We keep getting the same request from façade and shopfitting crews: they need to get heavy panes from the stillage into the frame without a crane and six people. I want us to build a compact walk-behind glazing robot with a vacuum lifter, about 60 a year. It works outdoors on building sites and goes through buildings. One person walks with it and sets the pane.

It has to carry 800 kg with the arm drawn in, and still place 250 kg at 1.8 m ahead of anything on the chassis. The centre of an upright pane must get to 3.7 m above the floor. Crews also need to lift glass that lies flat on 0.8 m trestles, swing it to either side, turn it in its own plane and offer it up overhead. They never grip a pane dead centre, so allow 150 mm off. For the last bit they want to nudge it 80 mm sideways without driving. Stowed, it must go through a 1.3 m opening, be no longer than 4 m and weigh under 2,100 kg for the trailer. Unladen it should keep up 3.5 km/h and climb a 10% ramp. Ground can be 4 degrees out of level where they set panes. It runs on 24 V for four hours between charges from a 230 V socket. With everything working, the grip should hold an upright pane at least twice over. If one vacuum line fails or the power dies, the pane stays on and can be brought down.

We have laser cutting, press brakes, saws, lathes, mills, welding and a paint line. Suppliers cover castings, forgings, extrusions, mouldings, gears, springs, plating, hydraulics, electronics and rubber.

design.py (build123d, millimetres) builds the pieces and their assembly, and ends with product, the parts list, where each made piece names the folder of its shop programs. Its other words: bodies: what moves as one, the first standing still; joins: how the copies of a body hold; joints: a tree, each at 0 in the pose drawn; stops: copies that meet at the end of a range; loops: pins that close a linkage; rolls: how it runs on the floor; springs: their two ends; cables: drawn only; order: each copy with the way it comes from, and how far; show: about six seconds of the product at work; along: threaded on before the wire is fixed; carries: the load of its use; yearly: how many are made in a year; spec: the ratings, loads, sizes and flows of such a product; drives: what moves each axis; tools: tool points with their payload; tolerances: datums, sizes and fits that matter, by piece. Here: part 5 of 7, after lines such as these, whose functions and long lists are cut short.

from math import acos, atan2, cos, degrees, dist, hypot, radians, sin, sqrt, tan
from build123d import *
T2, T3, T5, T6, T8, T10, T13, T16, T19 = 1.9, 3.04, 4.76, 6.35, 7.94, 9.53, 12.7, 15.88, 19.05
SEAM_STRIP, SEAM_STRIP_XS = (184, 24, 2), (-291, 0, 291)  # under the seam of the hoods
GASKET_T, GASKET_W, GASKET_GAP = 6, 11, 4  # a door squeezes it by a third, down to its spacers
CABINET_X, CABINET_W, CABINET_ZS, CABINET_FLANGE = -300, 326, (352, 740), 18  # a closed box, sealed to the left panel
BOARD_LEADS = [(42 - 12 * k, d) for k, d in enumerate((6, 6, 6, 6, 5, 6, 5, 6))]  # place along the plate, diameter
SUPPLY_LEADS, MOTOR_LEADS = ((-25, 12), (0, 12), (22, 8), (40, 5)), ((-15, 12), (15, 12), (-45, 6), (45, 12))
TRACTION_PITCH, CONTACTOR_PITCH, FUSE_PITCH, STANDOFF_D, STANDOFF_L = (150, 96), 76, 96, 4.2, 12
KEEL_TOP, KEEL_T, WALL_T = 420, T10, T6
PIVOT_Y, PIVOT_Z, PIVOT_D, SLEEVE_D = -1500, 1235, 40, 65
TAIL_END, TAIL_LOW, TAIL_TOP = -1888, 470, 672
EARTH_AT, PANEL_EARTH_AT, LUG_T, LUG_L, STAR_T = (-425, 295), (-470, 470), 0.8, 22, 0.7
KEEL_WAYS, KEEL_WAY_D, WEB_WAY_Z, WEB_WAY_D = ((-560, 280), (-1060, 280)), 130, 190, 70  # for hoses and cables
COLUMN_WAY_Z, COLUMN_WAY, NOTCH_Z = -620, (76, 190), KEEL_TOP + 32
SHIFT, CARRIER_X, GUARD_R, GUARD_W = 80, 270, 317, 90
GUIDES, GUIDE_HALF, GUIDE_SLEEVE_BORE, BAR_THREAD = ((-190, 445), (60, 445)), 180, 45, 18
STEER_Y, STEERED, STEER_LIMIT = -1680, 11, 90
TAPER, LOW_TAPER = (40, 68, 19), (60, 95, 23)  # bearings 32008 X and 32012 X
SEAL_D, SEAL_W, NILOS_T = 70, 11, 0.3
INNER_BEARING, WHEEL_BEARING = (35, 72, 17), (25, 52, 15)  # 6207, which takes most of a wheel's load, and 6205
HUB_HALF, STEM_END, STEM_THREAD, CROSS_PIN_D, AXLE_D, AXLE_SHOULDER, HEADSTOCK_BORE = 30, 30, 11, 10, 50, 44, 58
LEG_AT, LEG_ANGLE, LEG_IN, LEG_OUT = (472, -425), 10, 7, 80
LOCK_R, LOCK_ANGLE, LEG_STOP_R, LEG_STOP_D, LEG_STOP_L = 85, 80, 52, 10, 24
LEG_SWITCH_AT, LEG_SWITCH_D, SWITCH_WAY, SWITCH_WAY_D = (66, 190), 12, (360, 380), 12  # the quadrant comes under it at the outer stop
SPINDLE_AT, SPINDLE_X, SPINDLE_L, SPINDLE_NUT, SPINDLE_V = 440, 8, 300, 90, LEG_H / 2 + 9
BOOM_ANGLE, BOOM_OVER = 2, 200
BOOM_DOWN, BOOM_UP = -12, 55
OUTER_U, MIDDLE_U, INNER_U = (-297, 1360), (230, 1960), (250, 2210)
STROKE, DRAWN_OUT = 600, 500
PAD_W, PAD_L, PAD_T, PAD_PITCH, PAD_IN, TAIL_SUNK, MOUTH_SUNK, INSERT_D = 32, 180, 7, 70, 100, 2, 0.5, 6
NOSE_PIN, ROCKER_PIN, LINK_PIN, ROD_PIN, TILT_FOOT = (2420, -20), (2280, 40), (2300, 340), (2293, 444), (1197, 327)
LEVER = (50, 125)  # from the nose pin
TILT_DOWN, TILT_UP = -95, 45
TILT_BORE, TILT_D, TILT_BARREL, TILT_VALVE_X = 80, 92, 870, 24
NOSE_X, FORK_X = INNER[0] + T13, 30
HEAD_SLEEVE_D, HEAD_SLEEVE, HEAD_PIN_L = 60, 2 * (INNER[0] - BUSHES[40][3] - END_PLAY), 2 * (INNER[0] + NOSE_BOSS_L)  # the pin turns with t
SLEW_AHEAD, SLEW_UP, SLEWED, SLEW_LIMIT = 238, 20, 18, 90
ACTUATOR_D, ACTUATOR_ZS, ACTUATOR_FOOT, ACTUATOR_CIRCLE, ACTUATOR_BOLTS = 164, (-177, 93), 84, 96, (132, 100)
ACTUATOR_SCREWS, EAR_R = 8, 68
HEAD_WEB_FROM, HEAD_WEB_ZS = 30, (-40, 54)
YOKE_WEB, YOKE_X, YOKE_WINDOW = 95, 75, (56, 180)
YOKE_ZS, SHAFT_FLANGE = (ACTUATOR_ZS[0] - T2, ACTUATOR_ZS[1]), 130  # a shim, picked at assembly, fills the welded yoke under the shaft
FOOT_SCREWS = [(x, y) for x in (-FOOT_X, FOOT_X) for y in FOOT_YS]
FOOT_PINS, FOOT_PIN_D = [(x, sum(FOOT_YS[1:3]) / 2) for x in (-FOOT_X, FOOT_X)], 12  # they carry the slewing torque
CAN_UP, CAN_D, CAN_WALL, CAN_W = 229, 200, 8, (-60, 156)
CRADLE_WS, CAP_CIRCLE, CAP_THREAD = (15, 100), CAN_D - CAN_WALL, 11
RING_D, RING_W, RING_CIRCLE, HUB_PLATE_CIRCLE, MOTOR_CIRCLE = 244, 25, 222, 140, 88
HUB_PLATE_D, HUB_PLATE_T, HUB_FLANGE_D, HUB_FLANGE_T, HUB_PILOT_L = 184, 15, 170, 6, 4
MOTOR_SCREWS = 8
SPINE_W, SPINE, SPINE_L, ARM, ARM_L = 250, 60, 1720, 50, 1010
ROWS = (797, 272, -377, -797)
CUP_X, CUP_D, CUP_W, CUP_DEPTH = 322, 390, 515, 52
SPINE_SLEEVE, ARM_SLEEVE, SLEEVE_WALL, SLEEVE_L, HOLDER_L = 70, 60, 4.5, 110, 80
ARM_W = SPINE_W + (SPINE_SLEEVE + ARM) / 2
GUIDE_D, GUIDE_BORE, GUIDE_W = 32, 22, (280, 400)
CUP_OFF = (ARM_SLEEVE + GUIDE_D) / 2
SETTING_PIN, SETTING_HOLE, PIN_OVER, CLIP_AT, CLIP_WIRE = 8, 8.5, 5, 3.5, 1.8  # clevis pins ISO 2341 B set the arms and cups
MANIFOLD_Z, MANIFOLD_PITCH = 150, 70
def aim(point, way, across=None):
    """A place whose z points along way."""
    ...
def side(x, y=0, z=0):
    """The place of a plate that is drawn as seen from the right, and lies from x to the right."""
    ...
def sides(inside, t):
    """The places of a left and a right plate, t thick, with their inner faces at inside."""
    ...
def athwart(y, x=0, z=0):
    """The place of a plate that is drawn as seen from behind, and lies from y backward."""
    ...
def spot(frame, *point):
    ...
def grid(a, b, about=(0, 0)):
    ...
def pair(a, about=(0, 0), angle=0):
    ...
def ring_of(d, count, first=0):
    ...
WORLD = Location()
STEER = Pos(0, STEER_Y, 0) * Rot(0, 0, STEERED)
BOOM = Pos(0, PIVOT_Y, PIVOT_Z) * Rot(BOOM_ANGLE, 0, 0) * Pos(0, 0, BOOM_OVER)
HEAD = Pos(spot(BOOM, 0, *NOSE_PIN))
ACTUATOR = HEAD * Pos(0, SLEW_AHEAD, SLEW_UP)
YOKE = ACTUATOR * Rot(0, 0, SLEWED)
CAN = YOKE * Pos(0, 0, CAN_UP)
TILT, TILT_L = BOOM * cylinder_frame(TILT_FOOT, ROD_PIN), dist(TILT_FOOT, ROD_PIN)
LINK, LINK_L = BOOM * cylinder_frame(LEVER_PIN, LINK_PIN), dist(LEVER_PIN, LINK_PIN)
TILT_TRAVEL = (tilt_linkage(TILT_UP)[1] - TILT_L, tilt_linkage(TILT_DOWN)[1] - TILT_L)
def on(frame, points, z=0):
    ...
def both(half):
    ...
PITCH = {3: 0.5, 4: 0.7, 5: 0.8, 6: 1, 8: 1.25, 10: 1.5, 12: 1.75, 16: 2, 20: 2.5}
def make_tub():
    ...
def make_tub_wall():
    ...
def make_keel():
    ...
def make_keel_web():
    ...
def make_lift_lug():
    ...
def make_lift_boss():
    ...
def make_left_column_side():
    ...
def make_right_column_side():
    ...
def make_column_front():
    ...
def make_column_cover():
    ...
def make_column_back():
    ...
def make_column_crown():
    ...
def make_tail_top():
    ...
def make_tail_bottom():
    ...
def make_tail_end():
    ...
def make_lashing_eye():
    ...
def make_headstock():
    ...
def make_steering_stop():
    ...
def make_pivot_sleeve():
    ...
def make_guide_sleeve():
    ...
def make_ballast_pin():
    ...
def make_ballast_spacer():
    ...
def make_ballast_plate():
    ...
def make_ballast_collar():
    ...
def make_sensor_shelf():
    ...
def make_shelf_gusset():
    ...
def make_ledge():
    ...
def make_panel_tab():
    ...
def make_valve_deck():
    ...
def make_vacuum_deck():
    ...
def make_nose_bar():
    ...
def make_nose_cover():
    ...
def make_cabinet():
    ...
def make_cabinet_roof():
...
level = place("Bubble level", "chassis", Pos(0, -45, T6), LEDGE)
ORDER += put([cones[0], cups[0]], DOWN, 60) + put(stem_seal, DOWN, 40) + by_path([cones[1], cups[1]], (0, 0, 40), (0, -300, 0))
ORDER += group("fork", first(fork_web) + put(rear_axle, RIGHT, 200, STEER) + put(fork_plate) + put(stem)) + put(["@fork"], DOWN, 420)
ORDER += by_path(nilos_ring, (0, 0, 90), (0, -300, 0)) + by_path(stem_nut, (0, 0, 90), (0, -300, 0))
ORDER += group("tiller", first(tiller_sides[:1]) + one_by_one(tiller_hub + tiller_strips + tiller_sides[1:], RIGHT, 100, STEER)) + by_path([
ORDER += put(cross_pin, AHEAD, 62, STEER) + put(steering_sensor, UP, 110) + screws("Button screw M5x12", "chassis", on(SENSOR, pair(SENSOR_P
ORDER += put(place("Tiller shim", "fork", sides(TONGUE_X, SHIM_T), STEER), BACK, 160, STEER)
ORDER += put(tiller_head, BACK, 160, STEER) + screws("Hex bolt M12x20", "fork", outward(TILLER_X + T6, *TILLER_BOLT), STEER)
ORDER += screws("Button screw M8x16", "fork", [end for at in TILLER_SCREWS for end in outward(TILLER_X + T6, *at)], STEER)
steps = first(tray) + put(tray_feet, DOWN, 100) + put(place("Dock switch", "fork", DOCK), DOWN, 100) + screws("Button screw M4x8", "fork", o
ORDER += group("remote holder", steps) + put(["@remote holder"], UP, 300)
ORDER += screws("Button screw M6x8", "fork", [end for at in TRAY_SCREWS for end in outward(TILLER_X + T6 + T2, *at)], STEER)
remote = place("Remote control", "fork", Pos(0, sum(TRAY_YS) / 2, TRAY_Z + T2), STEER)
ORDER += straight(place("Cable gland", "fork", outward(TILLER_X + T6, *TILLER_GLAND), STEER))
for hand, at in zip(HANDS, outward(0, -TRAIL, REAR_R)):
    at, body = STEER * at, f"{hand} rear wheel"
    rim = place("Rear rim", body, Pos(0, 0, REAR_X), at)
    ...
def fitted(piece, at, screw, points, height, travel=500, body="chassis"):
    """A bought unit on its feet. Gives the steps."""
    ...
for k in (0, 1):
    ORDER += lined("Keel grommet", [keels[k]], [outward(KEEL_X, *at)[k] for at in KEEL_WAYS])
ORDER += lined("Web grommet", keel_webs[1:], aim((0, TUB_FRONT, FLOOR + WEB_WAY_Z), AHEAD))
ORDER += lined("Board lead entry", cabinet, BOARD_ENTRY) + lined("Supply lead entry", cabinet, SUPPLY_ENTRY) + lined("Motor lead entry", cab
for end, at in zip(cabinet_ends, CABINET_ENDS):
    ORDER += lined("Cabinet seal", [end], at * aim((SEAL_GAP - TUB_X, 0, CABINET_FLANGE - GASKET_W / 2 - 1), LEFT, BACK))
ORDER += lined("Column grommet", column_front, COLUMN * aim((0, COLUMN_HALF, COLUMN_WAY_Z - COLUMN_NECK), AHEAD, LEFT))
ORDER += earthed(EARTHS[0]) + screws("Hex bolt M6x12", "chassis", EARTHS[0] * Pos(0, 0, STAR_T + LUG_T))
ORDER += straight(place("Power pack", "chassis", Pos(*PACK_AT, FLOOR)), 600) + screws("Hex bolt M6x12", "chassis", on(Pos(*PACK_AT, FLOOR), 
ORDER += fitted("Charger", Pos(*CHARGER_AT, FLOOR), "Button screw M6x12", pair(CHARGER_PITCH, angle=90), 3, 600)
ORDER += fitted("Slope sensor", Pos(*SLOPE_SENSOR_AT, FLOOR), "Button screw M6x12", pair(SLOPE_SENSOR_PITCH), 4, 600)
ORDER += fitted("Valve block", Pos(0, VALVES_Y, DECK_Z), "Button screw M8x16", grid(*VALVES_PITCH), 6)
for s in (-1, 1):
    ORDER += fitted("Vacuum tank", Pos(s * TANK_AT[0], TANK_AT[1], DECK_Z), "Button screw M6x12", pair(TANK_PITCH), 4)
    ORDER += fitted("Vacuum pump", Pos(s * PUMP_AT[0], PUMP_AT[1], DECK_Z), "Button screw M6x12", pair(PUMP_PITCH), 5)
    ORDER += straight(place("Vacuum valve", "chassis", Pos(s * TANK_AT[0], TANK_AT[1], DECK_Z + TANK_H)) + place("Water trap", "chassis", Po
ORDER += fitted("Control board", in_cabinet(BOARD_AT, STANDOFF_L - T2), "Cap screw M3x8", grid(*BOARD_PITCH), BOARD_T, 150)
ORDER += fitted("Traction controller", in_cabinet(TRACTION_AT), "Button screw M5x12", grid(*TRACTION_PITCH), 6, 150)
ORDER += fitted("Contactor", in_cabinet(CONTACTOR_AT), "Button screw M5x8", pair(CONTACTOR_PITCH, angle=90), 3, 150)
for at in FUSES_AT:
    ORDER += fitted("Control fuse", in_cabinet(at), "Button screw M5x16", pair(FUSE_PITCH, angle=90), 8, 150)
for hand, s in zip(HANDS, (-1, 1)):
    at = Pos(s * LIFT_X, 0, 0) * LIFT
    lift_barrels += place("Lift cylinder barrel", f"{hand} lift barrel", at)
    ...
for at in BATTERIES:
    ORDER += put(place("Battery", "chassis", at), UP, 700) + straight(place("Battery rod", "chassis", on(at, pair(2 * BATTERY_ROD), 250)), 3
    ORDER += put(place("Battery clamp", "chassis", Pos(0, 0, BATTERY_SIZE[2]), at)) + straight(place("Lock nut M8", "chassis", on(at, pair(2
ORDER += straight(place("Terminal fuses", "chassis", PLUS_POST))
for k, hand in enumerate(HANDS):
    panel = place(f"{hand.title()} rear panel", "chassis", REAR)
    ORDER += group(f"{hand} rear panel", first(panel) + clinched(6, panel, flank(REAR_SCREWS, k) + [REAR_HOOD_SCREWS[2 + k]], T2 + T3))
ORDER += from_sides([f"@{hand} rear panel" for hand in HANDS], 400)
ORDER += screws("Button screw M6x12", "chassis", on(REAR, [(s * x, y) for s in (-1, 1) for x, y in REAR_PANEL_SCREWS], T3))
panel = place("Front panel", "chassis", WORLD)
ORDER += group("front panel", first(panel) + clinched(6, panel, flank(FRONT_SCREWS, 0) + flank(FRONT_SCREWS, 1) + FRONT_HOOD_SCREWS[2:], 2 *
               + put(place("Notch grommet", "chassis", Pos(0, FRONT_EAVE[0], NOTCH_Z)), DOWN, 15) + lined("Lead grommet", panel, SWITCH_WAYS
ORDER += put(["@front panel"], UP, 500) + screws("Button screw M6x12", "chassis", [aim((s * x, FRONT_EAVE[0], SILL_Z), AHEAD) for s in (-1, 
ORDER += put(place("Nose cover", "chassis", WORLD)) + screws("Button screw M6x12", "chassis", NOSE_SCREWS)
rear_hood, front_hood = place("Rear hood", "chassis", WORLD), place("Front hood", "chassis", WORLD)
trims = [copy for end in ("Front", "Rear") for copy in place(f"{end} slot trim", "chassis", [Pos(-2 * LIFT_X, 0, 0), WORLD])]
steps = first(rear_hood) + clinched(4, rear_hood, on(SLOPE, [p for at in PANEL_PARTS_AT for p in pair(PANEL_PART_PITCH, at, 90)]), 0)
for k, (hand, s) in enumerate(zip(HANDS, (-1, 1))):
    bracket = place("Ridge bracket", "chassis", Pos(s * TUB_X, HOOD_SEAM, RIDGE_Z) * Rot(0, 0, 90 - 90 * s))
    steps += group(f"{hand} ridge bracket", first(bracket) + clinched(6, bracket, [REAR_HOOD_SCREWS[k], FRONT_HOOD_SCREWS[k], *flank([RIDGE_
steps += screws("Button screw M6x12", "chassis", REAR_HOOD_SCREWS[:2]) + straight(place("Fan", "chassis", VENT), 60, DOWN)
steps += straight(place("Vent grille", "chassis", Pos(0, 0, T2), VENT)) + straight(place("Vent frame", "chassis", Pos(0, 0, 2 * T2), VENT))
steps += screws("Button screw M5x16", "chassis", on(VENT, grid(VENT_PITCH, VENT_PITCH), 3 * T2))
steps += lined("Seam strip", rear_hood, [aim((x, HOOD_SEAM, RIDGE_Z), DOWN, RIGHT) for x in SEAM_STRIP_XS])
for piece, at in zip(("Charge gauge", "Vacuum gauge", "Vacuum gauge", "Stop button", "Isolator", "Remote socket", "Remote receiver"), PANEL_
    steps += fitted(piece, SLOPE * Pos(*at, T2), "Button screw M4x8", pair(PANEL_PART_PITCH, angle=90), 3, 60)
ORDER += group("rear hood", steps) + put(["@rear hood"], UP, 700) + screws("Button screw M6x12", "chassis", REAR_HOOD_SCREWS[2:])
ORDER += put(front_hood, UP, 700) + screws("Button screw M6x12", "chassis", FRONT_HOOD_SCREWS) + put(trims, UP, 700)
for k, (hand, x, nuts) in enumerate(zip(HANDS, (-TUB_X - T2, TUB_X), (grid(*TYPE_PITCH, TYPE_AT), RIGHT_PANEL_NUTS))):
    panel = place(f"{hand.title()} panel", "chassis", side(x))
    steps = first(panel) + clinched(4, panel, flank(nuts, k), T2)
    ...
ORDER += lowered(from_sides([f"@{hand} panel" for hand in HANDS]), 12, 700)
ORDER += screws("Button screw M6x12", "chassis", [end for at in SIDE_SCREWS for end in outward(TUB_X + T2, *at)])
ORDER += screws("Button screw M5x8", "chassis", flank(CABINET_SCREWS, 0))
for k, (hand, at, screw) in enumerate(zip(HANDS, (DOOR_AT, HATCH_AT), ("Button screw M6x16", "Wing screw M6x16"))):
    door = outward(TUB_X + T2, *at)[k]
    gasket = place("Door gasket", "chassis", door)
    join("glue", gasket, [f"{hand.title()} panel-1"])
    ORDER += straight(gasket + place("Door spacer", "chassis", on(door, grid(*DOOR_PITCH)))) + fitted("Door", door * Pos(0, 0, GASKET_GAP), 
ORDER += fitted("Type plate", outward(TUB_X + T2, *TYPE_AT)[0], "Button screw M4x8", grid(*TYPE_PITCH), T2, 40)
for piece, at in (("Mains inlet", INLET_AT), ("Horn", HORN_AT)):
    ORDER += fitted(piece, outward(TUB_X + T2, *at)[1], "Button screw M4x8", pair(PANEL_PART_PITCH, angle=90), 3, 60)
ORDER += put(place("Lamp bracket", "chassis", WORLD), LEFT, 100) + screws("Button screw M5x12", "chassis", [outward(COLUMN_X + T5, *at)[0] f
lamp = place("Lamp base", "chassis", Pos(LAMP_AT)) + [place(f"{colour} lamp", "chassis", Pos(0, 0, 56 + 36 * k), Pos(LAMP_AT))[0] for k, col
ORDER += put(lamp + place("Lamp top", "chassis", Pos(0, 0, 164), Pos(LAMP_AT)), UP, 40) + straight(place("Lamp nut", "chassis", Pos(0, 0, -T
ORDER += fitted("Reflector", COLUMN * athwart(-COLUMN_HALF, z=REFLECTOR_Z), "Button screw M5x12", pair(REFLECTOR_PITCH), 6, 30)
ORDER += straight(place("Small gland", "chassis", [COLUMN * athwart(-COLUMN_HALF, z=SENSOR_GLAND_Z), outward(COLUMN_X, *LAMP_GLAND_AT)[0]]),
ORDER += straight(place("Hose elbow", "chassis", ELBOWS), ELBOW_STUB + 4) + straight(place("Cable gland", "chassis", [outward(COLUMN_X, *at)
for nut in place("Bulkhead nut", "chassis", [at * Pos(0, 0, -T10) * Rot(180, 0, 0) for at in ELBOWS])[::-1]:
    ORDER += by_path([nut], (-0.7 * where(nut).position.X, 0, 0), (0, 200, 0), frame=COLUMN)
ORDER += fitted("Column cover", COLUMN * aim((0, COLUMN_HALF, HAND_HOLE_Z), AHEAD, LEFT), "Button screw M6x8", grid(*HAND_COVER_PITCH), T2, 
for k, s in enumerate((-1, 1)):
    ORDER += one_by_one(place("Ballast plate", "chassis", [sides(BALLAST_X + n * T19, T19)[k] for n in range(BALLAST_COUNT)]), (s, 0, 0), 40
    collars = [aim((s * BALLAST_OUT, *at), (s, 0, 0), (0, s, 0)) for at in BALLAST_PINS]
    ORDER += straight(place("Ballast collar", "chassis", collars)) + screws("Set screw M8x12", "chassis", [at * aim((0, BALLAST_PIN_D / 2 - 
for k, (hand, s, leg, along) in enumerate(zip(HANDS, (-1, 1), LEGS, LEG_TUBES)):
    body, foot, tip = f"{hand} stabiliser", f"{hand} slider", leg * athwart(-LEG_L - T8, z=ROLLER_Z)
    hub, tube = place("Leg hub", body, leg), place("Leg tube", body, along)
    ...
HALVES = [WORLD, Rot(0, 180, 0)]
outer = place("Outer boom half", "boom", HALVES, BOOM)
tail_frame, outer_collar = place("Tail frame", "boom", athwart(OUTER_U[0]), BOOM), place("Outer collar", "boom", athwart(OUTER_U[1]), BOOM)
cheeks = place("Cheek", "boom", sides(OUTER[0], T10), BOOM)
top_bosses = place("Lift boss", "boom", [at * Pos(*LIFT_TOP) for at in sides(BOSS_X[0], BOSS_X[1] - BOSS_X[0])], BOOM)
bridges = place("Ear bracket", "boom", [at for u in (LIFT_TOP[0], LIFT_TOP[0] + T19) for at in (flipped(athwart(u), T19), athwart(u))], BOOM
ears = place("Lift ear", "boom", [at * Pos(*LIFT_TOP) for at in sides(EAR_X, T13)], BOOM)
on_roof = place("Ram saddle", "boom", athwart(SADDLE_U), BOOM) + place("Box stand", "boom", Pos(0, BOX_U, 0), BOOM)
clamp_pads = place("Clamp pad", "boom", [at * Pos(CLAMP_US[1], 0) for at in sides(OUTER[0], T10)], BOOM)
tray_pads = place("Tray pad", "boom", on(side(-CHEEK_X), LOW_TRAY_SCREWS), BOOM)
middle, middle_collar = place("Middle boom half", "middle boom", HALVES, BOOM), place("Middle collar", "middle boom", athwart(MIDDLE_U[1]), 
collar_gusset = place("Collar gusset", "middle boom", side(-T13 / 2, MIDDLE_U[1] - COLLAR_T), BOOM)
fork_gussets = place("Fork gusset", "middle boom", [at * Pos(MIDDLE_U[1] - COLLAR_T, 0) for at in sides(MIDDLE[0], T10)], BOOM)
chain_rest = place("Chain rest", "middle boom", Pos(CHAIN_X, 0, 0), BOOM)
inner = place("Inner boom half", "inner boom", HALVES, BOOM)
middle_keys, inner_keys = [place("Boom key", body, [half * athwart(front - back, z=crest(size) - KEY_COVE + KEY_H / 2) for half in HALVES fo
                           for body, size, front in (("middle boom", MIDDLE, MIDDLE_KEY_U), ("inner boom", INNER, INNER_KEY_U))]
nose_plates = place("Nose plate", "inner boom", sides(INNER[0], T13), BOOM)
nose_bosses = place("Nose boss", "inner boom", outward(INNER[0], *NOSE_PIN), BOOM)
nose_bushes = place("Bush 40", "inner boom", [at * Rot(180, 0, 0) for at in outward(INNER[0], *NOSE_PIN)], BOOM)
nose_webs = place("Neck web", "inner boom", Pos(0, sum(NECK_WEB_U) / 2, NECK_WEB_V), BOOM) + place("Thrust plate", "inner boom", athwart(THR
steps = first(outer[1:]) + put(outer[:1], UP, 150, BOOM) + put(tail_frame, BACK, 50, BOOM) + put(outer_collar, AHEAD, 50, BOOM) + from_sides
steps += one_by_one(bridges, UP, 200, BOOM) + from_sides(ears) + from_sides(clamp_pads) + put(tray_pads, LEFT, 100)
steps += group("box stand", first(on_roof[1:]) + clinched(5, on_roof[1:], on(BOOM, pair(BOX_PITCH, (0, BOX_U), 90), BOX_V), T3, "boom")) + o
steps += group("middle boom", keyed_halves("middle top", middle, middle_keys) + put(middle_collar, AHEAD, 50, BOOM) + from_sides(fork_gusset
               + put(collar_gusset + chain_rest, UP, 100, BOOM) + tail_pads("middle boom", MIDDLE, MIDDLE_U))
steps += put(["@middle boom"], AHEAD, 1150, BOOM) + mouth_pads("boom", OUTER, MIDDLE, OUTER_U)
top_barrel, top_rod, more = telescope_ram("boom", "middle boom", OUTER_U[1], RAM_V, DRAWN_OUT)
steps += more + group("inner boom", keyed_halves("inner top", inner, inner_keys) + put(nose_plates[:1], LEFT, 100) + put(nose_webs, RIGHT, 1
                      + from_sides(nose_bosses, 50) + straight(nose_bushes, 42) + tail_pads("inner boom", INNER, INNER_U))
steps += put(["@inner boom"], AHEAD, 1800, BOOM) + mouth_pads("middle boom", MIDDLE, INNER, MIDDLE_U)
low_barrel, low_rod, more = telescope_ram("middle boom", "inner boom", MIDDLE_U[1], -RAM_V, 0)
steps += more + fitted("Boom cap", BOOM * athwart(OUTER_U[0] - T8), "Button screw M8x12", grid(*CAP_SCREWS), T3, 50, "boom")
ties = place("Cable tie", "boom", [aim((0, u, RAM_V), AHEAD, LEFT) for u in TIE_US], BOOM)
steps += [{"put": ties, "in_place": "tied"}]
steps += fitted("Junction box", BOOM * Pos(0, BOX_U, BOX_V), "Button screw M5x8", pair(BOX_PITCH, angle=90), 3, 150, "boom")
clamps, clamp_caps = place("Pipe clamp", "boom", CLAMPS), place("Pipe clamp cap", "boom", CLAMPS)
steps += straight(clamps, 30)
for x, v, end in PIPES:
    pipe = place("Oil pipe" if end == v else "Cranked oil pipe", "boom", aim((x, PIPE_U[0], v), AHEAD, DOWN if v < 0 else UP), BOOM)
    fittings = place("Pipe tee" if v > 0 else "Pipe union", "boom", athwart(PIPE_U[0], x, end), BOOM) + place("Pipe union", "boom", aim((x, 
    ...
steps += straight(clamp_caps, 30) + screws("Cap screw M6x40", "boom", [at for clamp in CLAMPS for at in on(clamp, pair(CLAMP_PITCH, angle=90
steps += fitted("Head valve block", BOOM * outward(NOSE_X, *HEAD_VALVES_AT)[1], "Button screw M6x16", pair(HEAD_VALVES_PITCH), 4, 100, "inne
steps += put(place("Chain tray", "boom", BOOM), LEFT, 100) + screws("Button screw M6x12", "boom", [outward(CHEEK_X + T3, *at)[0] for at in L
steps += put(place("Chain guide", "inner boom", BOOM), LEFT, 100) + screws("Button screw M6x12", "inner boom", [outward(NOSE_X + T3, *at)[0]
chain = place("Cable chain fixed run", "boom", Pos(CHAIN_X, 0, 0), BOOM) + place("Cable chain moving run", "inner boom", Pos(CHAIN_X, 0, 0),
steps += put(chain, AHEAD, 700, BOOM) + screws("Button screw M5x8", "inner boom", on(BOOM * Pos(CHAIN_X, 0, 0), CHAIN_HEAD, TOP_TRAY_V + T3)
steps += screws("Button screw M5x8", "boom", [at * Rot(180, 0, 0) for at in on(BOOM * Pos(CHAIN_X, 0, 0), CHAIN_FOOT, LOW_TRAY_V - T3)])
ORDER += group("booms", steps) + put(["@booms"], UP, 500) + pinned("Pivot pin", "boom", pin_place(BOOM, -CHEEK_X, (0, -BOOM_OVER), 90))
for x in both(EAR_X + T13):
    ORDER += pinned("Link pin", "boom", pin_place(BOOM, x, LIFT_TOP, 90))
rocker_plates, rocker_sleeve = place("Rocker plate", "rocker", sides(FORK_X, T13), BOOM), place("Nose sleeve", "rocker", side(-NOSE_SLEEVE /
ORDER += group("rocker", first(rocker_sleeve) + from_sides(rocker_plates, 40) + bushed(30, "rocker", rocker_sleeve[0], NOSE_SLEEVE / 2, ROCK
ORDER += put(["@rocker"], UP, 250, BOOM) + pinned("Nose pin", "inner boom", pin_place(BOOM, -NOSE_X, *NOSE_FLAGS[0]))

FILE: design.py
head_plates, head_sleeve = place("Head plate", "head", sides(FORK_X, T13), HEAD), place("Head sleeve", "head", side(-HEAD_SLEEVE / 2), HEAD)
head_pin, head_cross_pin = place("Head pin", "head", side(-HEAD_PIN_L / 2), HEAD), place("Cross pin", "head", Pos(0, 0, -HEAD_SLEEVE_D / 2), HEAD)
join("weld", head_plates, head_sleeve)
join("press", head_cross_pin, head_pin + head_sleeve)
head_face = place("Head face", "head", athwart(HEAD_FACE, z=SLEW_UP), HEAD)
head_webs = place("Head web", "head", [Pos(0, 0, z) for z in HEAD_WEB_ZS], HEAD)
join("weld", head_plates + head_webs, head_face)
join("weld", head_webs, head_plates)
slew_housing, slew_shaft = place("Slew actuator housing", "head", ACTUATOR), place("Slew actuator shaft", "yoke", YOKE)
steps = first(head_sleeve) + from_sides(head_plates, 40) + put(head_webs, AHEAD, 130) + put(head_face, AHEAD, 50) + put(slew_housing + slew_shaft, AHEAD, 100)
steps += screws("Hex bolt M16x40", "head", on(athwart(-ACTUATOR_FOOT - T16), grid(*ACTUATOR_BOLTS)), ACTUATOR)
ORDER += group("head", steps) + put(["@head"], AHEAD, 200) + put(head_pin, LEFT, HEAD_PIN_L + 5) + put(head_cross_pin, DOWN, 65)
link_plate, link_sleeves = place("Link plate", "link", side(-T19 / 2), LINK), place("Link sleeve", "link", [side(-LINK_SLEEVE / 2, 0, z) for z in (0, LINK_L)], LINK)
join("weld", link_sleeves, link_plate)
steps = first(link_plate) + put(link_sleeves, RIGHT, 60) + [step for sleeve, z in zip(link_sleeves, (0, LINK_L)) for step in bushed(30, "link", sleeve, LINK_SLEEVE / 2, (0, z), LINK)]
ORDER += group("link", steps) + put(["@link"], UP, 400) + pinned("Link pin", "head", pin_place(HEAD, -FORK_X - T13, LEVER, -45)) + pinned("Link pin", "rocker", pin_place(BOOM, -FORK_X - T13, LINK_PIN, -90))
tilt_barrel, tilt_rod = place("Tilt cylinder barrel", "tilt barrel", TILT * Rot(0, 0, 180)), place("Tilt cylinder rod", "tilt rod", TILT)
ORDER += put(tilt_barrel + tilt_rod + place("Tilt rod end", "tilt rod", Pos(0, 0, TILT_L), TILT), UP, 200)
ORDER += pinned("Nose pin", "inner boom", pin_place(BOOM, -NOSE_X, *NOSE_FLAGS[1])) + pinned("Link pin", "rocker", pin_place(BOOM, -FORK_X - T13, ROD_PIN, -90))

EARS = [YOKE * Pos(0, 0, z) * half for half, z in zip(HALVES, YOKE_ZS[::-1])]
yoke_ears, yoke_web = place("Upper yoke ear", "yoke", EARS[0]) + place("Lower yoke ear", "yoke", EARS[1]), place("Yoke web", "yoke", athwart(YOKE_WEB + T16), YOKE)
join("weld", yoke_ears, yoke_web)
ORDER += group("yoke", first(yoke_web) + straight(yoke_ears)) + put(["@yoke"], AHEAD, 200, YOKE) + put(place("Yoke shim", "yoke", Pos(0, 0, YOKE_ZS[0]), YOKE), BACK, 140, YOKE)
ORDER += screws("Countersunk screw M12x35", "yoke", [at for ear in EARS for at in on(ear, ring_of(ACTUATOR_CIRCLE, ACTUATOR_SCREWS), T19)])


def ahead(w, x=0, z=0):
    """A place on the rotator or the frame, with z toward the pane."""
    return CAN * aim((x, w, z), AHEAD, LEFT)


can, can_flange = place("Rotator can", "yoke", athwart(CAN_W[1]), CAN), place("Rotator flange", "yoke", ahead(CAN_W[1]))
can_foot = place("Rotator foot", "yoke", Pos(0, 0, CAN_FOOT_Z), YOKE)
cradles = place("Rotator cradle", "yoke", [at for w in CRADLE_WS for at in (flipped(athwart(w), T13), athwart(w))], CAN)
rotator_motor, rotator_shaft = place("Rotator motor", "yoke", ahead(CAN_W[1])), place("Rotator motor shaft", "frame", ahead(CAN_W[1]))
slewing_ring = place("Slewing ring outer race", "yoke", ahead(RING_BACK)) + place("Slewing ring inner race", "frame", ahead(RING_BACK))
join("weld", cradles, can_foot + can)
join("weld", can_flange, can)
steps = first(can_foot) + put(cradles, UP, 60) + put(can, UP, 150) + straight(can_flange) + straight(rotator_motor + rotator_shaft, 300, DOWN)
steps += screws("Cap screw M12x35", "yoke", on(ahead(CAN_W[1] + T19), ring_of(MOTOR_CIRCLE, MOTOR_SCREWS))) + straight(slewing_ring, 60)
steps += screws("Cap screw M10x40", "yoke", on(ahead(RING_BACK + RING_W), ring_of(RING_CIRCLE, 8, 22.5)))
steps += fitted("Rotator cap", CAN * athwart(CAN_W[0]), "Button screw M4x12", ring_of(CAP_CIRCLE, 4, 45), T3, 40, "yoke")
ROTATOR_PORTS, CAN_GLAND = CAN * Pos(0, CAN_W[1] - PORT_W, MOTOR_PORTS), CAN * side(GLAND_FLAT, CAN_W[1] - CAN_GLAND_W)
steps += straight(place("Port gasket", "yoke", Pos(0, 0, PORT_FLAT - MOTOR_PORTS), ROTATOR_PORTS)) + straight(place("Small gland", "yoke", CAN_GLAND), 20)
steps += group("rotator valve", first(place("Port block", "yoke", ROTATOR_PORTS)) + straight(place("Port O-ring", "yoke", on(ROTATOR_PORTS, OIL_PORTS, O_RING_SEAT / 2)), 10, DOWN))
steps += put(["@rotator valve"], UP, 40) + screws("Cap screw M8x55", "yoke", on(ROTATOR_PORTS, pair(PORT_PITCH, angle=90), NECK_H + PORT_H))
ORDER += group("rotator", steps) + put(["@rotator"], AHEAD, 300, YOKE) + screws("Cap screw M12x35", "yoke", [at * Rot(180, 0, 0) for at in on(EARS[0], FOOT_SCREWS)])
foot_pins = place("Foot pin", "yoke", on(EARS[0], FOOT_PINS, T19 - 15))
join("press", foot_pins, can_foot + yoke_ears[:1])
ORDER += straight(foot_pins, 40, DOWN)

# ---------------------------------------------------------------- cup frame
spine, hub_plate = place("Spine", "frame", Pos(0, SPINE_W, 0), CAN), place("Hub plate", "frame", flipped(ahead(HUB_BACK), HUB_PLATE_T))
join("weld", spine, hub_plate)
ORDER += straight(place("Drive hub", "frame", ahead(RING_FACE)), 60) + group("spine", first(hub_plate) + put(spine, AHEAD, 100, CAN)) + put(["@spine"], AHEAD, 100, CAN)
ORDER += screws("Cap screw M12x40", "frame", on(ahead(HUB_BACK + HUB_PLATE_T), HUB_BOLTS))
for z in both(MANIFOLD_Z):
    ORDER += fitted("Vacuum manifold", ahead(SPINE_W + SPINE / 2, 0, z), "Cap screw M5x30", pair(MANIFOLD_PITCH, angle=90), 24, 60, "frame")
CUPS = {(row, s): ahead(CUP_W, s * CUP_X, z + CUP_OFF * (-1 if (row, s) == (0, -1) else 1)) for row, z in enumerate(ROWS) for s in (-1, 1)}  # the top left holder is set upside down
SPRUNG = []


def setting_pin(piece, at, grip):
    """A clevis pin through a sleeve, and its clip. Gives the steps."""
    clevis_pin, clip = place(piece, "frame", at), place("R-clip", "frame", Pos(0, 0, CLIP_AT - grip - PIN_OVER), at)
    join("clamp", clip, clevis_pin)
    return straight(clevis_pin, grip + 10) + straight(clip, 22, LEFT)


for row in (1, 0, 2, 3):
    z = ROWS[row]
    sleeve, arm = place("Spine sleeve", "frame", Pos(0, SPINE_W, z), CAN), place("Cross arm", "frame", side(0, ARM_W, z), CAN)
    join("weld", sleeve, arm)
    ORDER += group(f"arm {row + 1}", first(arm) + put(sleeve, BACK, 100, CAN)) + put([f"@arm {row + 1}"], UP if z > 0 else DOWN, 700)
    ORDER += setting_pin("Arm pin", CAN * aim((-SPINE_SLEEVE / 2, SPINE_W, z), LEFT, UP), SPINE_SLEEVE)
    for hand, s in zip(HANDS, (-1, 1)):
        cup, name = CUPS[row, s], f"{hand} holder {row + 1}"
        along = lambda w: cup * Pos(0, 0, w - CUP_W)
        holder, guide = place("Cup sleeve", "frame", side(s * CUP_X, ARM_W, z), CAN), place("Stem guide", "frame", along(GUIDE_W[0]))
        join("weld", guide, holder)
        ORDER += group(name, first(holder) + put(guide, AHEAD, 150, CAN)) + put([f"@{name}"], (s, 0, 0), 250, CAN)
        ORDER += setting_pin("Holder pin", CAN * athwart(ARM_W - ARM_SLEEVE / 2, s * CUP_X, z), ARM_SLEEVE)
        body = f"{hand} cup {row + 1}"
        cup_stem, spring = place("Cup stem", body, along(GUIDE_W[0])), place("Cup spring", "frame", along(GUIDE_W[1]))
        ORDER += group(body, first(place("Suction cup plate", body, cup) + place("Suction cup seal", body, cup)) + straight(cup_stem, 30, DOWN) + straight(spring, 230, DOWN)) + put([f"@{body}"], AHEAD, 200, CAN)
        washer = place("Washer M16", body, along(GUIDE_W[0]) * Rot(180, 0, 0))
        ORDER += straight(washer) + straight(place("Lock nut M16", body, along(GUIDE_W[0] - 3) * Rot(180, 0, 0)))
        SPRUNG.append((body, cup, *guide, *cup_stem, *spring, *washer))
ORDER += put(remote, UP, 100)


def copies(name, piece):
    return [at * piece for at in PLACES[name]]


if __name__ == "__main__":
    assembly = Compound(children=[
        *copies("Tub", make_tub()),  # Tub
        *copies("Tub wall", make_tub_wall()),  # Tub wall
        *copies("Keel", make_keel()),  # Keel

        *copies("Keel web", make_keel_web()),  # Keel web
        *copies("Lift lug", make_lift_lug()),  # Lift lug
        *copies("Lift boss", make_lift_boss()),  # Lift boss
        *copies("Left column side", make_left_column_side()),  # Left column side
        *copies("Right column side", make_right_column_side()),  # Right column side
        *copies("Column front", make_column_front()),  # Column front
        *copies("Column back", make_column_back()),  # Column back
        *copies("Tail top", make_tail_top()),  # Tail top
        *copies("Tail bottom", make_tail_bottom()),  # Tail bottom
        *copies("Tail end", make_tail_end()),  # Tail end
        *copies("Lashing eye", make_lashing_eye()),  # Lashing eye
        *copies("Headstock", make_headstock()),  # Headstock
        *copies("Steering stop", make_steering_stop()),  # Steering stop
        *copies("Pivot sleeve", make_pivot_sleeve()),  # Pivot sleeve
        *copies("Guide sleeve", make_guide_sleeve()),  # Guide sleeve
        *copies("Ballast pin", make_ballast_pin()),  # Ballast pin
        *copies("Ballast spacer", make_ballast_spacer()),  # Ballast spacer
        *copies("Sensor shelf", make_sensor_shelf()),  # Sensor shelf
        *copies("Shelf gusset", make_shelf_gusset()),  # Shelf gusset
        *copies("Ledge", make_ledge()),  # Ledge
        *copies("Panel tab", make_panel_tab()),  # Panel tab
        *copies("Valve deck", make_valve_deck()),  # Valve deck
        *copies("Vacuum deck", make_vacuum_deck()),  # Vacuum deck
        *copies("Nose bar", make_nose_bar()),  # Nose bar
        *copies("Battery frame", make_battery_frame()),  # Battery frame
        *copies("Upper leg bracket", make_upper_leg_bracket()),  # Upper leg bracket
        *copies("Lower leg bracket", make_lower_leg_bracket()),  # Lower leg bracket
        *copies("Leg doubler", make_leg_doubler()),  # Leg doubler
        *copies("Column crown", make_column_crown()),  # Column crown
        *copies("Column cover", make_column_cover()),  # Column cover
        *copies("Cabinet", make_cabinet()),  # Cabinet
        *copies("Cabinet roof", make_cabinet_roof()),  # Cabinet roof
        *copies("Cabinet floor", make_cabinet_floor()),  # Cabinet floor
        *copies("Nose cover", make_nose_cover()),  # Nose cover
        *copies("Rear hood", make_rear_hood()),  # Rear hood
        *copies("Front hood", make_front_hood()),  # Front hood
        *copies("Left panel", make_left_panel()),  # Left panel
        *copies("Right panel", make_right_panel()),  # Right panel
        *copies("Left rear panel", make_left_rear_panel()),  # Left rear panel
        *copies("Right rear panel", make_right_rear_panel()),  # Right rear panel
        *copies("Front panel", make_front_panel()),  # Front panel
        *copies("Ridge bracket", make_ridge_bracket()),  # Ridge bracket
        *copies("Battery clamp", make_battery_clamp()),  # Battery clamp
        *copies("Door", make_door()),  # Door
        *copies("Door gasket", make_door_gasket()),  # Door gasket
        *copies("Type plate", make_type_plate()),  # Type plate
        *copies("Vent frame", make_vent_frame()),  # Vent frame
        *copies("Vent grille", make_vent_grille()),  # Vent grille
        *copies("Lamp bracket", make_lamp_bracket()),  # Lamp bracket
        *copies("Ballast plate", make_ballast_plate()),  # Ballast plate
        *copies("Ballast collar", make_ballast_collar()),  # Ballast collar
        *copies("Carrier plate", make_carrier_plate()),  # Carrier plate
        *copies("Carrier beam", make_carrier_beam()),  # Carrier beam
        *copies("Axle shim", make_axle_shim()),  # Axle shim
        *copies("Mudguard", make_mudguard()),  # Mudguard
        *copies("Guide bar", make_guide_bar()),  # Guide bar
        *copies("Bar cap", make_bar_cap()),  # Bar cap
        *copies("Fork plate", make_fork_plate()),  # Fork plate
        *copies("Fork web", make_fork_web()),  # Fork web
        *copies("Rear axle", make_rear_axle()),  # Rear axle
        *copies("Stem", make_stem()),  # Stem
        *copies("Axle cap", make_axle_cap()),  # Axle cap
        *copies("Tiller hub", make_tiller_hub()),  # Tiller hub
        *copies("Tiller side", make_tiller_side()),  # Tiller side
        *copies("Tiller spine", make_tiller_spine()),  # Tiller spine
        *copies("Tiller front", make_tiller_front()),  # Tiller front
        *copies("Tiller shim", make_tiller_shim()),  # Tiller shim
        *copies("Remote tray", make_remote_tray()),  # Remote tray
        *copies("Left tray foot", make_left_tray_foot()),  # Left tray foot
        *copies("Right tray foot", make_right_tray_foot()),  # Right tray foot
        *copies("Leg hub", make_leg_hub()),  # Leg hub
        *copies("Leg quadrant", make_leg_quadrant()),  # Leg quadrant
        *copies("Leg tube", make_leg_tube()),  # Leg tube
        *copies("Leg slider", make_leg_slider()),  # Leg slider
        *copies("Spindle lug", make_spindle_lug()),  # Spindle lug
        *copies("Leg end", make_leg_end()),  # Leg end
        *copies("Roller stub", make_roller_stub()),  # Roller stub
        *copies("Roller", make_roller()),  # Roller
        *copies("Pivot pin", make_pivot_pin()),  # Pivot pin
        *copies("Nose pin", make_nose_pin()),  # Nose pin
        *copies("Head pin", make_head_pin()),  # Head pin
        *copies("Link pin", make_link_pin()),  # Link pin
        *copies("Leg pin", make_leg_pin()),  # Leg pin
        *copies("Pin flag", make_pin_flag()),  # Pin flag
        *copies("Outer boom half", make_outer_half()),  # Outer boom half
        *copies("Middle boom half", make_middle_half()),  # Middle boom half
        *copies("Inner boom half", make_inner_half()),  # Inner boom half
        *copies("Tail wear pad", make_tail_pad()),  # Tail wear pad
        *copies("Mouth wear pad", make_mouth_pad()),  # Mouth wear pad
        *copies("Pad shim", make_pad_shim()),  # Pad shim
        *copies("Boom key", make_boom_key()),  # Boom key
        *copies("Key shoe", make_key_shoe()),  # Key shoe
        *copies("Shoe shim", make_shoe_shim()),  # Shoe shim
        *copies("Tail frame", make_tail_frame()),  # Tail frame
        *copies("Cheek", make_cheek()),  # Cheek
        *copies("Ear bracket", make_ear_bracket()),  # Ear bracket
        *copies("Lift ear", make_lift_ear()),  # Lift ear
        *copies("Outer collar", make_outer_collar()),  # Outer collar
        *copies("Ram saddle", make_ram_saddle()),  # Ram saddle
        *copies("Clamp pad", make_clamp_pad()),  # Clamp pad
        *copies("Tray pad", make_tray_pad()),  # Tray pad
        *copies("Boom cap", make_boom_cap()),  # Boom cap
        *copies("Box stand", make_box_stand()),  # Box stand
        *copies("Oil pipe", make_oil_pipe()),  # Oil pipe
        *copies("Cranked oil pipe", make_cranked_pipe()),  # Cranked oil pipe
        *copies("Chain tray", make_chain_tray()),  # Chain tray
        *copies("Chain guide", make_chain_guide()),  # Chain guide
        *copies("Chain rest", make_chain_rest()),  # Chain rest
        *copies("Middle collar", make_middle_collar()),  # Middle collar
        *copies("Collar gusset", make_collar_gusset()),  # Collar gusset
        *copies("Fork gusset", make_fork_gusset()),  # Fork gusset
        *copies("Nose plate", make_nose_plate()),  # Nose plate
        *copies("Nose boss", make_nose_boss()),  # Nose boss
        *copies("Neck web", make_neck_web()),  # Neck web
        *copies("Thrust plate", make_thrust_plate()),  # Thrust plate
        *copies("Nose sleeve", make_nose_sleeve()),  # Nose sleeve
        *copies("Head sleeve", make_head_sleeve()),  # Head sleeve
        *copies("Link sleeve", make_link_sleeve()),  # Link sleeve
        *copies("Rocker plate", make_rocker_plate()),  # Rocker plate
        *copies("Link plate", make_link_plate()),  # Link plate
        *copies("Head plate", make_head_plate()),  # Head plate
        *copies("Head web", make_head_web()),  # Head web
        *copies("Head face", make_head_face()),  # Head face
        *copies("Yoke web", make_yoke_web()),  # Yoke web
        *copies("Yoke shim", make_yoke_shim()),  # Yoke shim
        *copies("Upper yoke ear", make_upper_ear()),  # Upper yoke ear
        *copies("Lower yoke ear", make_lower_ear()),  # Lower yoke ear
        *copies("Rotator foot", make_can_foot()),  # Rotator foot
        *copies("Rotator cradle", make_can_cradle()),  # Rotator cradle
        *copies("Rotator can", make_can()),  # Rotator can
        *copies("Rotator flange", make_can_flange()),  # Rotator flange
        *copies("Rotator cap", make_can_cap()),  # Rotator cap
        *copies("Port gasket", make_port_gasket()),  # Port gasket
        *copies("Hub plate", make_hub_plate()),  # Hub plate
        *copies("Drive hub", make_drive_hub()),  # Drive hub
        *copies("Spine", make_spine()),  # Spine
        *copies("Spine sleeve", make_spine_sleeve()),  # Spine sleeve
        *copies("Cross arm", make_cross_arm()),  # Cross arm
        *copies("Cup sleeve", make_cup_sleeve()),  # Cup sleeve
        *copies("Stem guide", make_stem_guide()),  # Stem guide
        *copies("Cup stem", make_cup_stem()),  # Cup stem
        *copies("Cup spring", make_cup_spring()),  # Cup spring
        *copies("Control board", make_control_board()),  # Control board
        *copies("Transaxle", make_transaxle()),  # Transaxle
        *copies("Transaxle hub", make_axle_hub()),  # Transaxle hub
        *copies("Front tyre", make_front_tyre()),  # Front tyre
        *copies("Front rim", make_front_rim()),  # Front rim
        *copies("Rear tyre", make_rear_tyre()),  # Rear tyre
        *copies("Rear rim", make_rear_rim()),  # Rear rim
        *copies("Wheel bearing inner ring", make_ring(WHEEL_BEARING[0], 33.6, WHEEL_BEARING[2])),  # Wheel bearing inner ring
        *copies("Wheel bearing outer ring", make_ring(34.2, *WHEEL_BEARING[1:])),  # Wheel bearing outer ring
        *copies("Inboard bearing inner ring", make_bearing_ring(INNER_BEARING[0], 47, INNER_BEARING[2])),  # Inboard bearing inner ring
        *copies("Inboard bearing outer ring", make_ring(47.6, *INNER_BEARING[1:])),  # Inboard bearing outer ring
        *copies("Steering bearing cone", make_bearing_cone(*TAPER)),  # Steering bearing cone
        *copies("Steering bearing cup", make_bearing_cup(*TAPER[1:])),  # Steering bearing cup
        *copies("Lower steering bearing cone", make_bearing_cone(*LOW_TAPER)),  # Lower steering bearing cone
        *copies("Lower steering bearing cup", make_bearing_cup(*LOW_TAPER[1:])),  # Lower steering bearing cup
        *copies("Stem seal", make_ring(SEAL_D, LOW_TAPER[1], SEAL_W - 1)),  # Stem seal
        *copies("Bearing shield", make_nilos_ring()),  # Bearing shield
        *copies("Stem lock nut", make_shaft_nut()),  # Stem lock nut
        *copies("Cross pin", make_spring_pin(CROSS_PIN_D, 2 * HUB_HALF)),  # Cross pin
        *copies("Leg stop pin", make_spring_pin(LEG_STOP_D, LEG_STOP_L)),  # Leg stop pin
        *copies("Foot pin", make_spring_pin(FOOT_PIN_D, 30)),  # Foot pin
        *copies("Arm pin", make_clevis_pin(SPINE_SLEEVE)),  # Arm pin
        *copies("Holder pin", make_clevis_pin(ARM_SLEEVE)),  # Holder pin
        *copies("R-clip", make_r_clip()),  # R-clip
        *copies("Bush 30", make_bush(30)),  # Bush 30
        *copies("Bush 40", make_bush(40)),  # Bush 40
        *copies("Shift cylinder barrel", make_shift_barrel()),  # Shift cylinder barrel
        *copies("Shift cylinder rod", make_shift_rod()),  # Shift cylinder rod
        *copies("Lift cylinder barrel", make_lift_barrel()),  # Lift cylinder barrel
        *copies("Lift cylinder rod", make_lift_rod()),  # Lift cylinder rod
        *copies("Lift rod end", make_lift_rod_end()),  # Lift rod end
        *copies("Load sensor", make_load_sensor()),  # Load sensor
        *copies("Telescope cylinder barrel", make_telescope_barrel()),  # Telescope cylinder barrel
        *copies("Telescope cylinder rod", make_telescope_rod()),  # Telescope cylinder rod
        *copies("Rod coupler", make_rod_coupler()),  # Rod coupler
        *copies("Tilt cylinder barrel", make_tilt_barrel()),  # Tilt cylinder barrel
        *copies("Tilt cylinder rod", make_tilt_rod()),  # Tilt cylinder rod
        *copies("Tilt rod end", make_tilt_rod_end()),  # Tilt rod end
        *copies("Slew actuator housing", make_slew_housing()),  # Slew actuator housing
        *copies("Slew actuator shaft", make_slew_shaft()),  # Slew actuator shaft
        *copies("Rotator motor", make_rotator_motor()),  # Rotator motor
        *copies("Rotator motor shaft", make_rotator_shaft()),  # Rotator motor shaft
        *copies("Slewing ring outer race", make_slewing_outer()),  # Slewing ring outer race
        *copies("Slewing ring inner race", make_slewing_inner()),  # Slewing ring inner race
        *copies("Port block", make_port_block()),  # Port block
        *copies("Port O-ring", make_o_ring(*O_RING)),  # Port O-ring
        *copies("Suction cup plate", make_cup_plate()),  # Suction cup plate
        *copies("Suction cup seal", make_cup_seal()),  # Suction cup seal
        *copies("Vacuum manifold", make_manifold()),  # Vacuum manifold
        *copies("Tiller head", make_tiller_case()),  # Tiller head
        *copies("Belly switch", make_belly_switch()),  # Belly switch
        *copies("Thumb switch", make_thumb_switch()),  # Thumb switch
        *copies("Tiller key", make_tiller_key()),  # Tiller key
        *copies("Horn key", make_tiller_key()),  # Horn key
        *copies("Steering sensor", make_steering_sensor()),  # Steering sensor
        *copies("Sensor coupling", make_sensor_coupling()),  # Sensor coupling
        *copies("Door spacer", make_ring(6.4, 15, GASKET_GAP)),  # Door spacer
        *copies("Bubble level", make_bubble_level()),  # Bubble level
        *copies("Reflector", make_reflector()),  # Reflector
        *copies("Hose elbow", make_elbow()),  # Hose elbow
        *copies("Bulkhead nut", make_bulkhead_nut()),  # Bulkhead nut
        *copies("Small gland", make_gland(12)),  # Small gland
        *copies("Mains inlet", make_socket()),  # Mains inlet
        *copies("Horn", make_horn()),  # Horn
        *copies("Cable gland", make_gland(20)),  # Cable gland
        *copies("Keel grommet", make_grommet(KEEL_WAY_D, KEEL_T)),  # Keel grommet
        *copies("Web grommet", make_grommet(WEB_WAY_D, T8)),  # Web grommet
        *copies("Board lead entry", make_lead_entry(BOARD_LEADS)),  # Board lead entry
        *copies("Supply lead entry", make_lead_entry(SUPPLY_LEADS)),  # Supply lead entry
        *copies("Motor lead entry", make_lead_entry(MOTOR_LEADS)),  # Motor lead entry
        *copies("Column grommet", make_grommet(COLUMN_WAY[0], T8, COLUMN_WAY[1])),  # Column grommet
        *copies("Notch grommet", make_notch_grommet()),  # Notch grommet
        *copies("Lead grommet", make_grommet(SWITCH_WAY_D, T2)),  # Lead grommet
        *copies("Earth lug", make_earth_lug()),  # Earth lug
        *copies("Earth lock washer", make_ring(6.4, 11, STAR_T)),  # Earth lock washer
        *copies("Earth stud", make_ring(0, 6, 10)),  # Earth stud
        *copies("Earth nut", make_earth_nut()),  # Earth nut
        *copies("Pipe clamp", make_pipe_clamp()),  # Pipe clamp
        *copies("Pipe clamp cap", make_pipe_clamp(True)),  # Pipe clamp cap
        *copies("Pipe union", make_union()),  # Pipe union
        *copies("Pipe tee", make_union(True)),  # Pipe tee
        *copies("Head valve block", make_head_valves()),  # Head valve block
        *copies("Junction box", make_junction_box()),  # Junction box
        *copies("Cable tie", make_cable_tie()),  # Cable tie
        *copies("Cable chain fixed run", make_chain_fixed_run()),  # Cable chain fixed run
        *copies("Cable chain moving run", make_chain_moving_run()),  # Cable chain moving run
        *copies("Front slot trim", make_slot_trim(1)),  # Front slot trim
        *copies("Rear slot trim", make_slot_trim(-1)),  # Rear slot trim
        *copies("Seam strip", make_seal_strip(*SEAM_STRIP)),  # Seam strip
        *copies("Cabinet seal", make_seal_strip(CABINET_W, GASKET_W, GASKET_T)),  # Cabinet seal
        *copies("Lamp base", make_lamp_base()),  # Lamp base
        *copies("Green lamp", make_lamp_lens()),  # Green lamp
        *copies("Amber lamp", make_lamp_lens()),  # Amber lamp
        *copies("Red lamp", make_lamp_lens()),  # Red lamp
        *copies("Lamp top", make_lamp_top()),  # Lamp top
        *copies("Lamp nut", make_lamp_nut()),  # Lamp nut
        *copies("Charge gauge", make_gauge()),  # Charge gauge
        *copies("Vacuum gauge", make_gauge()),  # Vacuum gauge
        *copies("Stop button", make_stop_button()),  # Stop button
        *copies("Isolator", make_isolator()),  # Isolator
        *copies("Fan", make_fan()),  # Fan
        *copies("Lock plunger body", make_plunger_body()),  # Lock plunger body
        *copies("Lock plunger pin", make_plunger_pin()),  # Lock plunger pin
        *copies("Leg switch", make_leg_switch()),  # Leg switch
        *copies("Dock switch", make_dock_switch()),  # Dock switch
        *copies("Battery", make_battery()),  # Battery
        *copies("Power pack", make_power_pack()),  # Power pack
        *copies("Valve block", make_valve_block()),  # Valve block
        *copies("Charger", make_charger()),  # Charger
        *copies("Slope sensor", make_slope_sensor()),  # Slope sensor
        *copies("Vacuum tank", make_vacuum_tank()),  # Vacuum tank
        *copies("Vacuum valve", make_vacuum_valve()),  # Vacuum valve
        *copies("Vacuum pump", make_vacuum_pump()),  # Vacuum pump
        *copies("Water trap", make_water_trap()),  # Water trap
        *copies("Traction controller", make_traction_controller()),  # Traction controller
        *copies("Contactor", make_contactor()),  # Contactor
        *copies("Control fuse", make_control_fuse()),  # Control fuse
        *copies("Terminal fuses", make_terminal_fuses()),  # Terminal fuses
        *copies("Remote socket", make_socket()),  # Remote socket
        *copies("Remote receiver", make_receiver()),  # Remote receiver
        *copies("Remote control", make_remote_control()),  # Remote control
        *copies("Standoff", make_ring(3, STANDOFF_D, STANDOFF_L)),  # Standoff
        *copies("Battery rod", make_ring(0, 8, 250, -250)),  # Battery rod
        *copies("Washer M16", make_ring(17, 30, 3)),  # Washer M16
        *copies("Leg spindle", make_hex_bolt(12, SPINDLE_L)),  # Leg spindle
        *copies("Spindle nut", make_coupling_nut()),  # Spindle nut
        *copies("Pad insert", make_ring(5, INSERT_D, 6, -6)),  # Pad insert
        *copies("Set screw M8x12 with thread lock", make_ring(0, 8, 12, -12)),  # Set screw M8x12 with thread lock
        *copies("Set screw M6x12 with thread lock", make_ring(0, 6, 12, -12)),  # Set screw M6x12 with thread lock
        *copies("Wing screw M6x16 with nylon patch", make_wing_screw(6, 16)),  # Wing screw M6x16 with nylon patch
        *copies("Button screw M4x8 with nylon patch", make_button_screw(4, 8)),  # Button screw M4x8 with nylon patch
        *copies("Button screw M4x12 with nylon patch", make_button_screw(4, 12)),  # Button screw M4x12 with nylon patch
        *copies("Button screw M5x8 with nylon patch", make_button_screw(5, 8)),  # Button screw M5x8 with nylon patch
        *copies("Button screw M5x12 with nylon patch", make_button_screw(5, 12)),  # Button screw M5x12 with nylon patch
        *copies("Button screw M5x16 with nylon patch", make_button_screw(5, 16)),  # Button screw M5x16 with nylon patch
        *copies("Button screw M6x8 with thread lock", make_button_screw(6, 8)),  # Button screw M6x8 with thread lock
        *copies("Button screw M6x12 with thread lock", make_button_screw(6, 12)),  # Button screw M6x12 with thread lock
        *copies("Button screw M6x16 with thread lock", make_button_screw(6, 16)),  # Button screw M6x16 with thread lock
        *copies("Button screw M8x12 with thread lock", make_button_screw(8, 12)),  # Button screw M8x12 with thread lock
        *copies("Button screw M8x16 with thread lock", make_button_screw(8, 16)),  # Button screw M8x16 with thread lock
        *copies("Cap screw M3x8", make_cap_screw(3, 8)),  # Cap screw M3x8
        *copies("Cap screw M5x30 with nylon patch", make_cap_screw(5, 30)),  # Cap screw M5x30 with nylon patch
        *copies("Cap screw M6x40 with thread lock", make_cap_screw(6, 40)),  # Cap screw M6x40 with thread lock
        *copies("Cap screw M8x20 with thread lock", make_cap_screw(8, 20)),  # Cap screw M8x20 with thread lock
        *copies("Cap screw M8x55 with thread lock", make_cap_screw(8, 55)),  # Cap screw M8x55 with thread lock
        *copies("Cap screw M10x25 with thread lock", make_cap_screw(10, 25)),  # Cap screw M10x25 with thread lock
        *copies("Cap screw M10x40 with thread lock", make_cap_screw(10, 40)),  # Cap screw M10x40 with thread lock
        *copies("Cap screw M12x35 with thread lock", make_cap_screw(12, 35)),  # Cap screw M12x35 with thread lock
        *copies("Cap screw M12x40 with thread lock", make_cap_screw(12, 40)),  # Cap screw M12x40 with thread lock
        *copies("Clinch nut M4", make_clinch_nut(4)),  # Clinch nut M4
        *copies("Clinch nut M5", make_clinch_nut(5)),  # Clinch nut M5
        *copies("Clinch nut M6", make_clinch_nut(6)),  # Clinch nut M6
        *copies("Countersunk screw M5x12 with nylon patch", make_countersunk_screw(5, 12)),  # Countersunk screw M5x12 with nylon patch
        *copies("Countersunk screw M6x12 with thread lock", make_countersunk_screw(6, 12)),  # Countersunk screw M6x12 with thread lock
        *copies("Countersunk screw M12x35 with thread lock", make_countersunk_screw(12, 35)),  # Countersunk screw M12x35 with thread lock
        *copies("Hex bolt M6x12 with thread lock", make_hex_bolt(6, 12)),  # Hex bolt M6x12 with thread lock
        *copies("Hex bolt M8x20 with thread lock", make_hex_bolt(8, 20)),  # Hex bolt M8x20 with thread lock
        *copies("Hex bolt M10x25 with thread lock", make_hex_bolt(10, 25)),  # Hex bolt M10x25 with thread lock
        *copies("Hex bolt M12x20 with thread lock", make_hex_bolt(12, 20)),  # Hex bolt M12x20 with thread lock
        *copies("Hex bolt M12x30 with thread lock", make_hex_bolt(12, 30)),  # Hex bolt M12x30 with thread lock
        *copies("Hex bolt M12x35 with thread lock", make_hex_bolt(12, 35)),  # Hex bolt M12x35 with thread lock
        *copies("Hex bolt M16x40 with thread lock", make_hex_bolt(16, 40)),  # Hex bolt M16x40 with thread lock
        *copies("Hex bolt M20x40 with thread lock", make_hex_bolt(20, 40)),  # Hex bolt M20x40 with thread lock
        *copies("Lock nut M8", make_lock_nut(8)),  # Lock nut M8
        *copies("Lock nut M12", make_lock_nut(12)),  # Lock nut M12
        *copies("Lock nut M16", make_lock_nut(16)),  # Lock nut M16
    ])


# ================================================================ the product
S355, S235, DC01, STAINLESS, PIN_STEEL = "structural steel S355", "mild steel S235", "steel DC01", "stainless steel 304", "alloy steel 42CrMo4"
BLUE, RED, WHITE, BLACK, RIM, ORANGE = "#14309c paint", "#e2141e paint", "white paint", "black paint", "#a9adb3 paint", "#f0341c plastic"
ZINC = GALVANISED = "zinc steel"
TRANSAXLE = "transaxle 24 V 2 kW, gearbox 50:1, 400 N m at the axle and 900 at 240 A, with differential, motor encoder and spring brake"
FRONT_WHEEL, REAR_WHEEL = "wheel with lug tyre 500 x 190", "wheel with block tyre 370 x 185"
SHIFT_CYLINDER = "hydraulic cylinder, bore 40, rod 22, 200 bar, with linear potentiometer"
LIFT_CYLINDER = "hydraulic cylinder, bore 63, rod 40, 200 bar, with bushed eyes, load-holding valve with gauge port, and linear encoder"
# A port relief holds a telescope's push to 115 bar, to match its pull; its seat valve, open with no current, keeps the common line out while the other stage is drawn in.
TELESCOPE_CYLINDER = "hydraulic cylinder, bore 50, rod 32, 200 bar, with load-holding valve, normally open 24 V seat valve on the rod port and linear encoder"
TILT_CYLINDER = "hydraulic cylinder, bore 80, rod 40, 200 bar, with bushed eyes, load-holding valves and linear encoder"  # a port relief holds its push to 150 bar, to match its pull
SLEW_ACTUATOR = "hydraulic helical-spline piston rotary actuator 5300 N m at 200 bar, 180 degrees, bearings for 10 kN m, with holding valves and encoder"
ROTATOR = "hydraulic planetary gear motor 1400 N m with splined shaft, spring brake 2000 N m and encoder"
SLEWING_RING = "sealed four-point ball bearing, slewing ring 110 x 244"
CUP = "suction cup 390 mm with hose coupling and screw-locking thread insert M16"
TILLER_HEAD = "tiller head 24 V with travel, horn and belly switches, CAN"
STEERING_SENSOR = "steering angle encoder 24 V with bellows coupling"
CHAIN = "cable chain 50 x 60, bend radius 100, with tapped steel end brackets"
TOWER = "signal tower 24 V 3 W with sounder"
PLUNGER = "spring index plunger M24 x 1.5, hardened pin 16"


def made(folder, material, finish):
    return {"folder": folder, "material": material, "finish": finish}


def bought(name, finish, grams, **more):
    return {"bought": name, "finish": finish, "grams": grams, **more}


def tapped(places, d, depth, pitch=None, male=False):
    return [{"male": male, "d": d, "pitch": pitch or PITCH[d], "from": spot(at, 0, 0, 0), "to": spot(at, 0, 0, -depth)} for at in places]


def joint(name, kind, on_body, moves, frame, at, axis, span=None, **more):
    return {"name": name, "type": kind, "on": on_body, "moves": moves, "at": spot(frame, *at), "axis": heading(frame, axis), **({"range": [round(v, 2) for v in span]} if span else {}), **more}


def stops(name, span, a, b):
    return [{"joint": name, "at": round(end, 2), "between": [a, b]} for end in span]


def drive(name, by, rated, peak, speed):
    return {"joint": name, "by": by, "rated": rated, "peak": peak, "speed": speed, "brake": True}


STEER_RANGE, LEG_RANGE = (-STEER_LIMIT - STEERED, STEER_LIMIT - STEERED), (-LEG_IN, LEG_OUT)
FIRST_STAGE, SECOND_STAGE = (-DRAWN_OUT, STROKE - DRAWN_OUT), (0, STROKE)

# Fixed ranges can't say what the controls forbid, from the encoders: with the boom down and the head tipped they keep the frame off the floor, and below -9 degrees
# and within 200 of drawn in they stop the slew at 70, short of the mudguards
JOINTS = [
    joint("side shift", "slide", "chassis", "carrier", WORLD, (0, *GUIDES[1]), RIGHT, both(SHIFT)),
    joint("steering", "hinge", "chassis", "fork", STEER, (0, 0, TAIL_LOW), UP, STEER_RANGE, holds_by="hand"),
    joint("lift", "hinge", "chassis", "boom", WORLD, (0, PIVOT_Y, PIVOT_Z), RIGHT, (BOOM_DOWN - BOOM_ANGLE, BOOM_UP - BOOM_ANGLE)),
    joint("telescope 1", "slide", "boom", "middle boom", BOOM, (0, OUTER_U[1], 0), AHEAD, FIRST_STAGE),
    joint("telescope 2", "slide", "middle boom", "inner boom", BOOM, (0, MIDDLE_U[1], 0), AHEAD, SECOND_STAGE),
    joint("tilt", "hinge", "inner boom", "head", BOOM, (0, *NOSE_PIN), RIGHT, (TILT_DOWN, TILT_UP)),
    joint("slew", "hinge", "head", "yoke", ACTUATOR, (0, 0, 0), UP, (-SLEW_LIMIT - SLEWED, SLEW_LIMIT - SLEWED)),
    joint("rotation", "hinge", "yoke", "frame", CAN, (0, RING_BACK + RING_W / 2, 0), AHEAD, both(180)),
    joint("rocker", "hinge", "inner boom", "rocker", BOOM, (0, *ROCKER_PIN), RIGHT),
    joint("link", "hinge", "rocker", "link", BOOM, (0, *LINK_PIN), RIGHT),
    joint("tilt cylinder swing", "hinge", "inner boom", "tilt barrel", BOOM, (0, *TILT_FOOT), RIGHT),
    joint("tilt cylinder stroke", "slide", "tilt barrel", "tilt rod", TILT, (0, 0, TILT_BARREL), UP, TILT_TRAVEL),
]
LOOPS = [{"between": ["link", "head"], "at": spot(HEAD, 0, *LEVER), "axis": RIGHT}, {"between": ["tilt rod", "rocker"], "at": spot(BOOM, 0, *ROD_PIN), "axis": RIGHT}]
STOPS = [*stops("side shift", both(SHIFT), *shift_barrel, *shift_rod), *stops("steering", STEER_RANGE, *steering_stop, *fork_plate),
         *stops("telescope 1", FIRST_STAGE, *top_barrel, *top_rod), *stops("telescope 2", SECOND_STAGE, *low_barrel, *low_rod)]
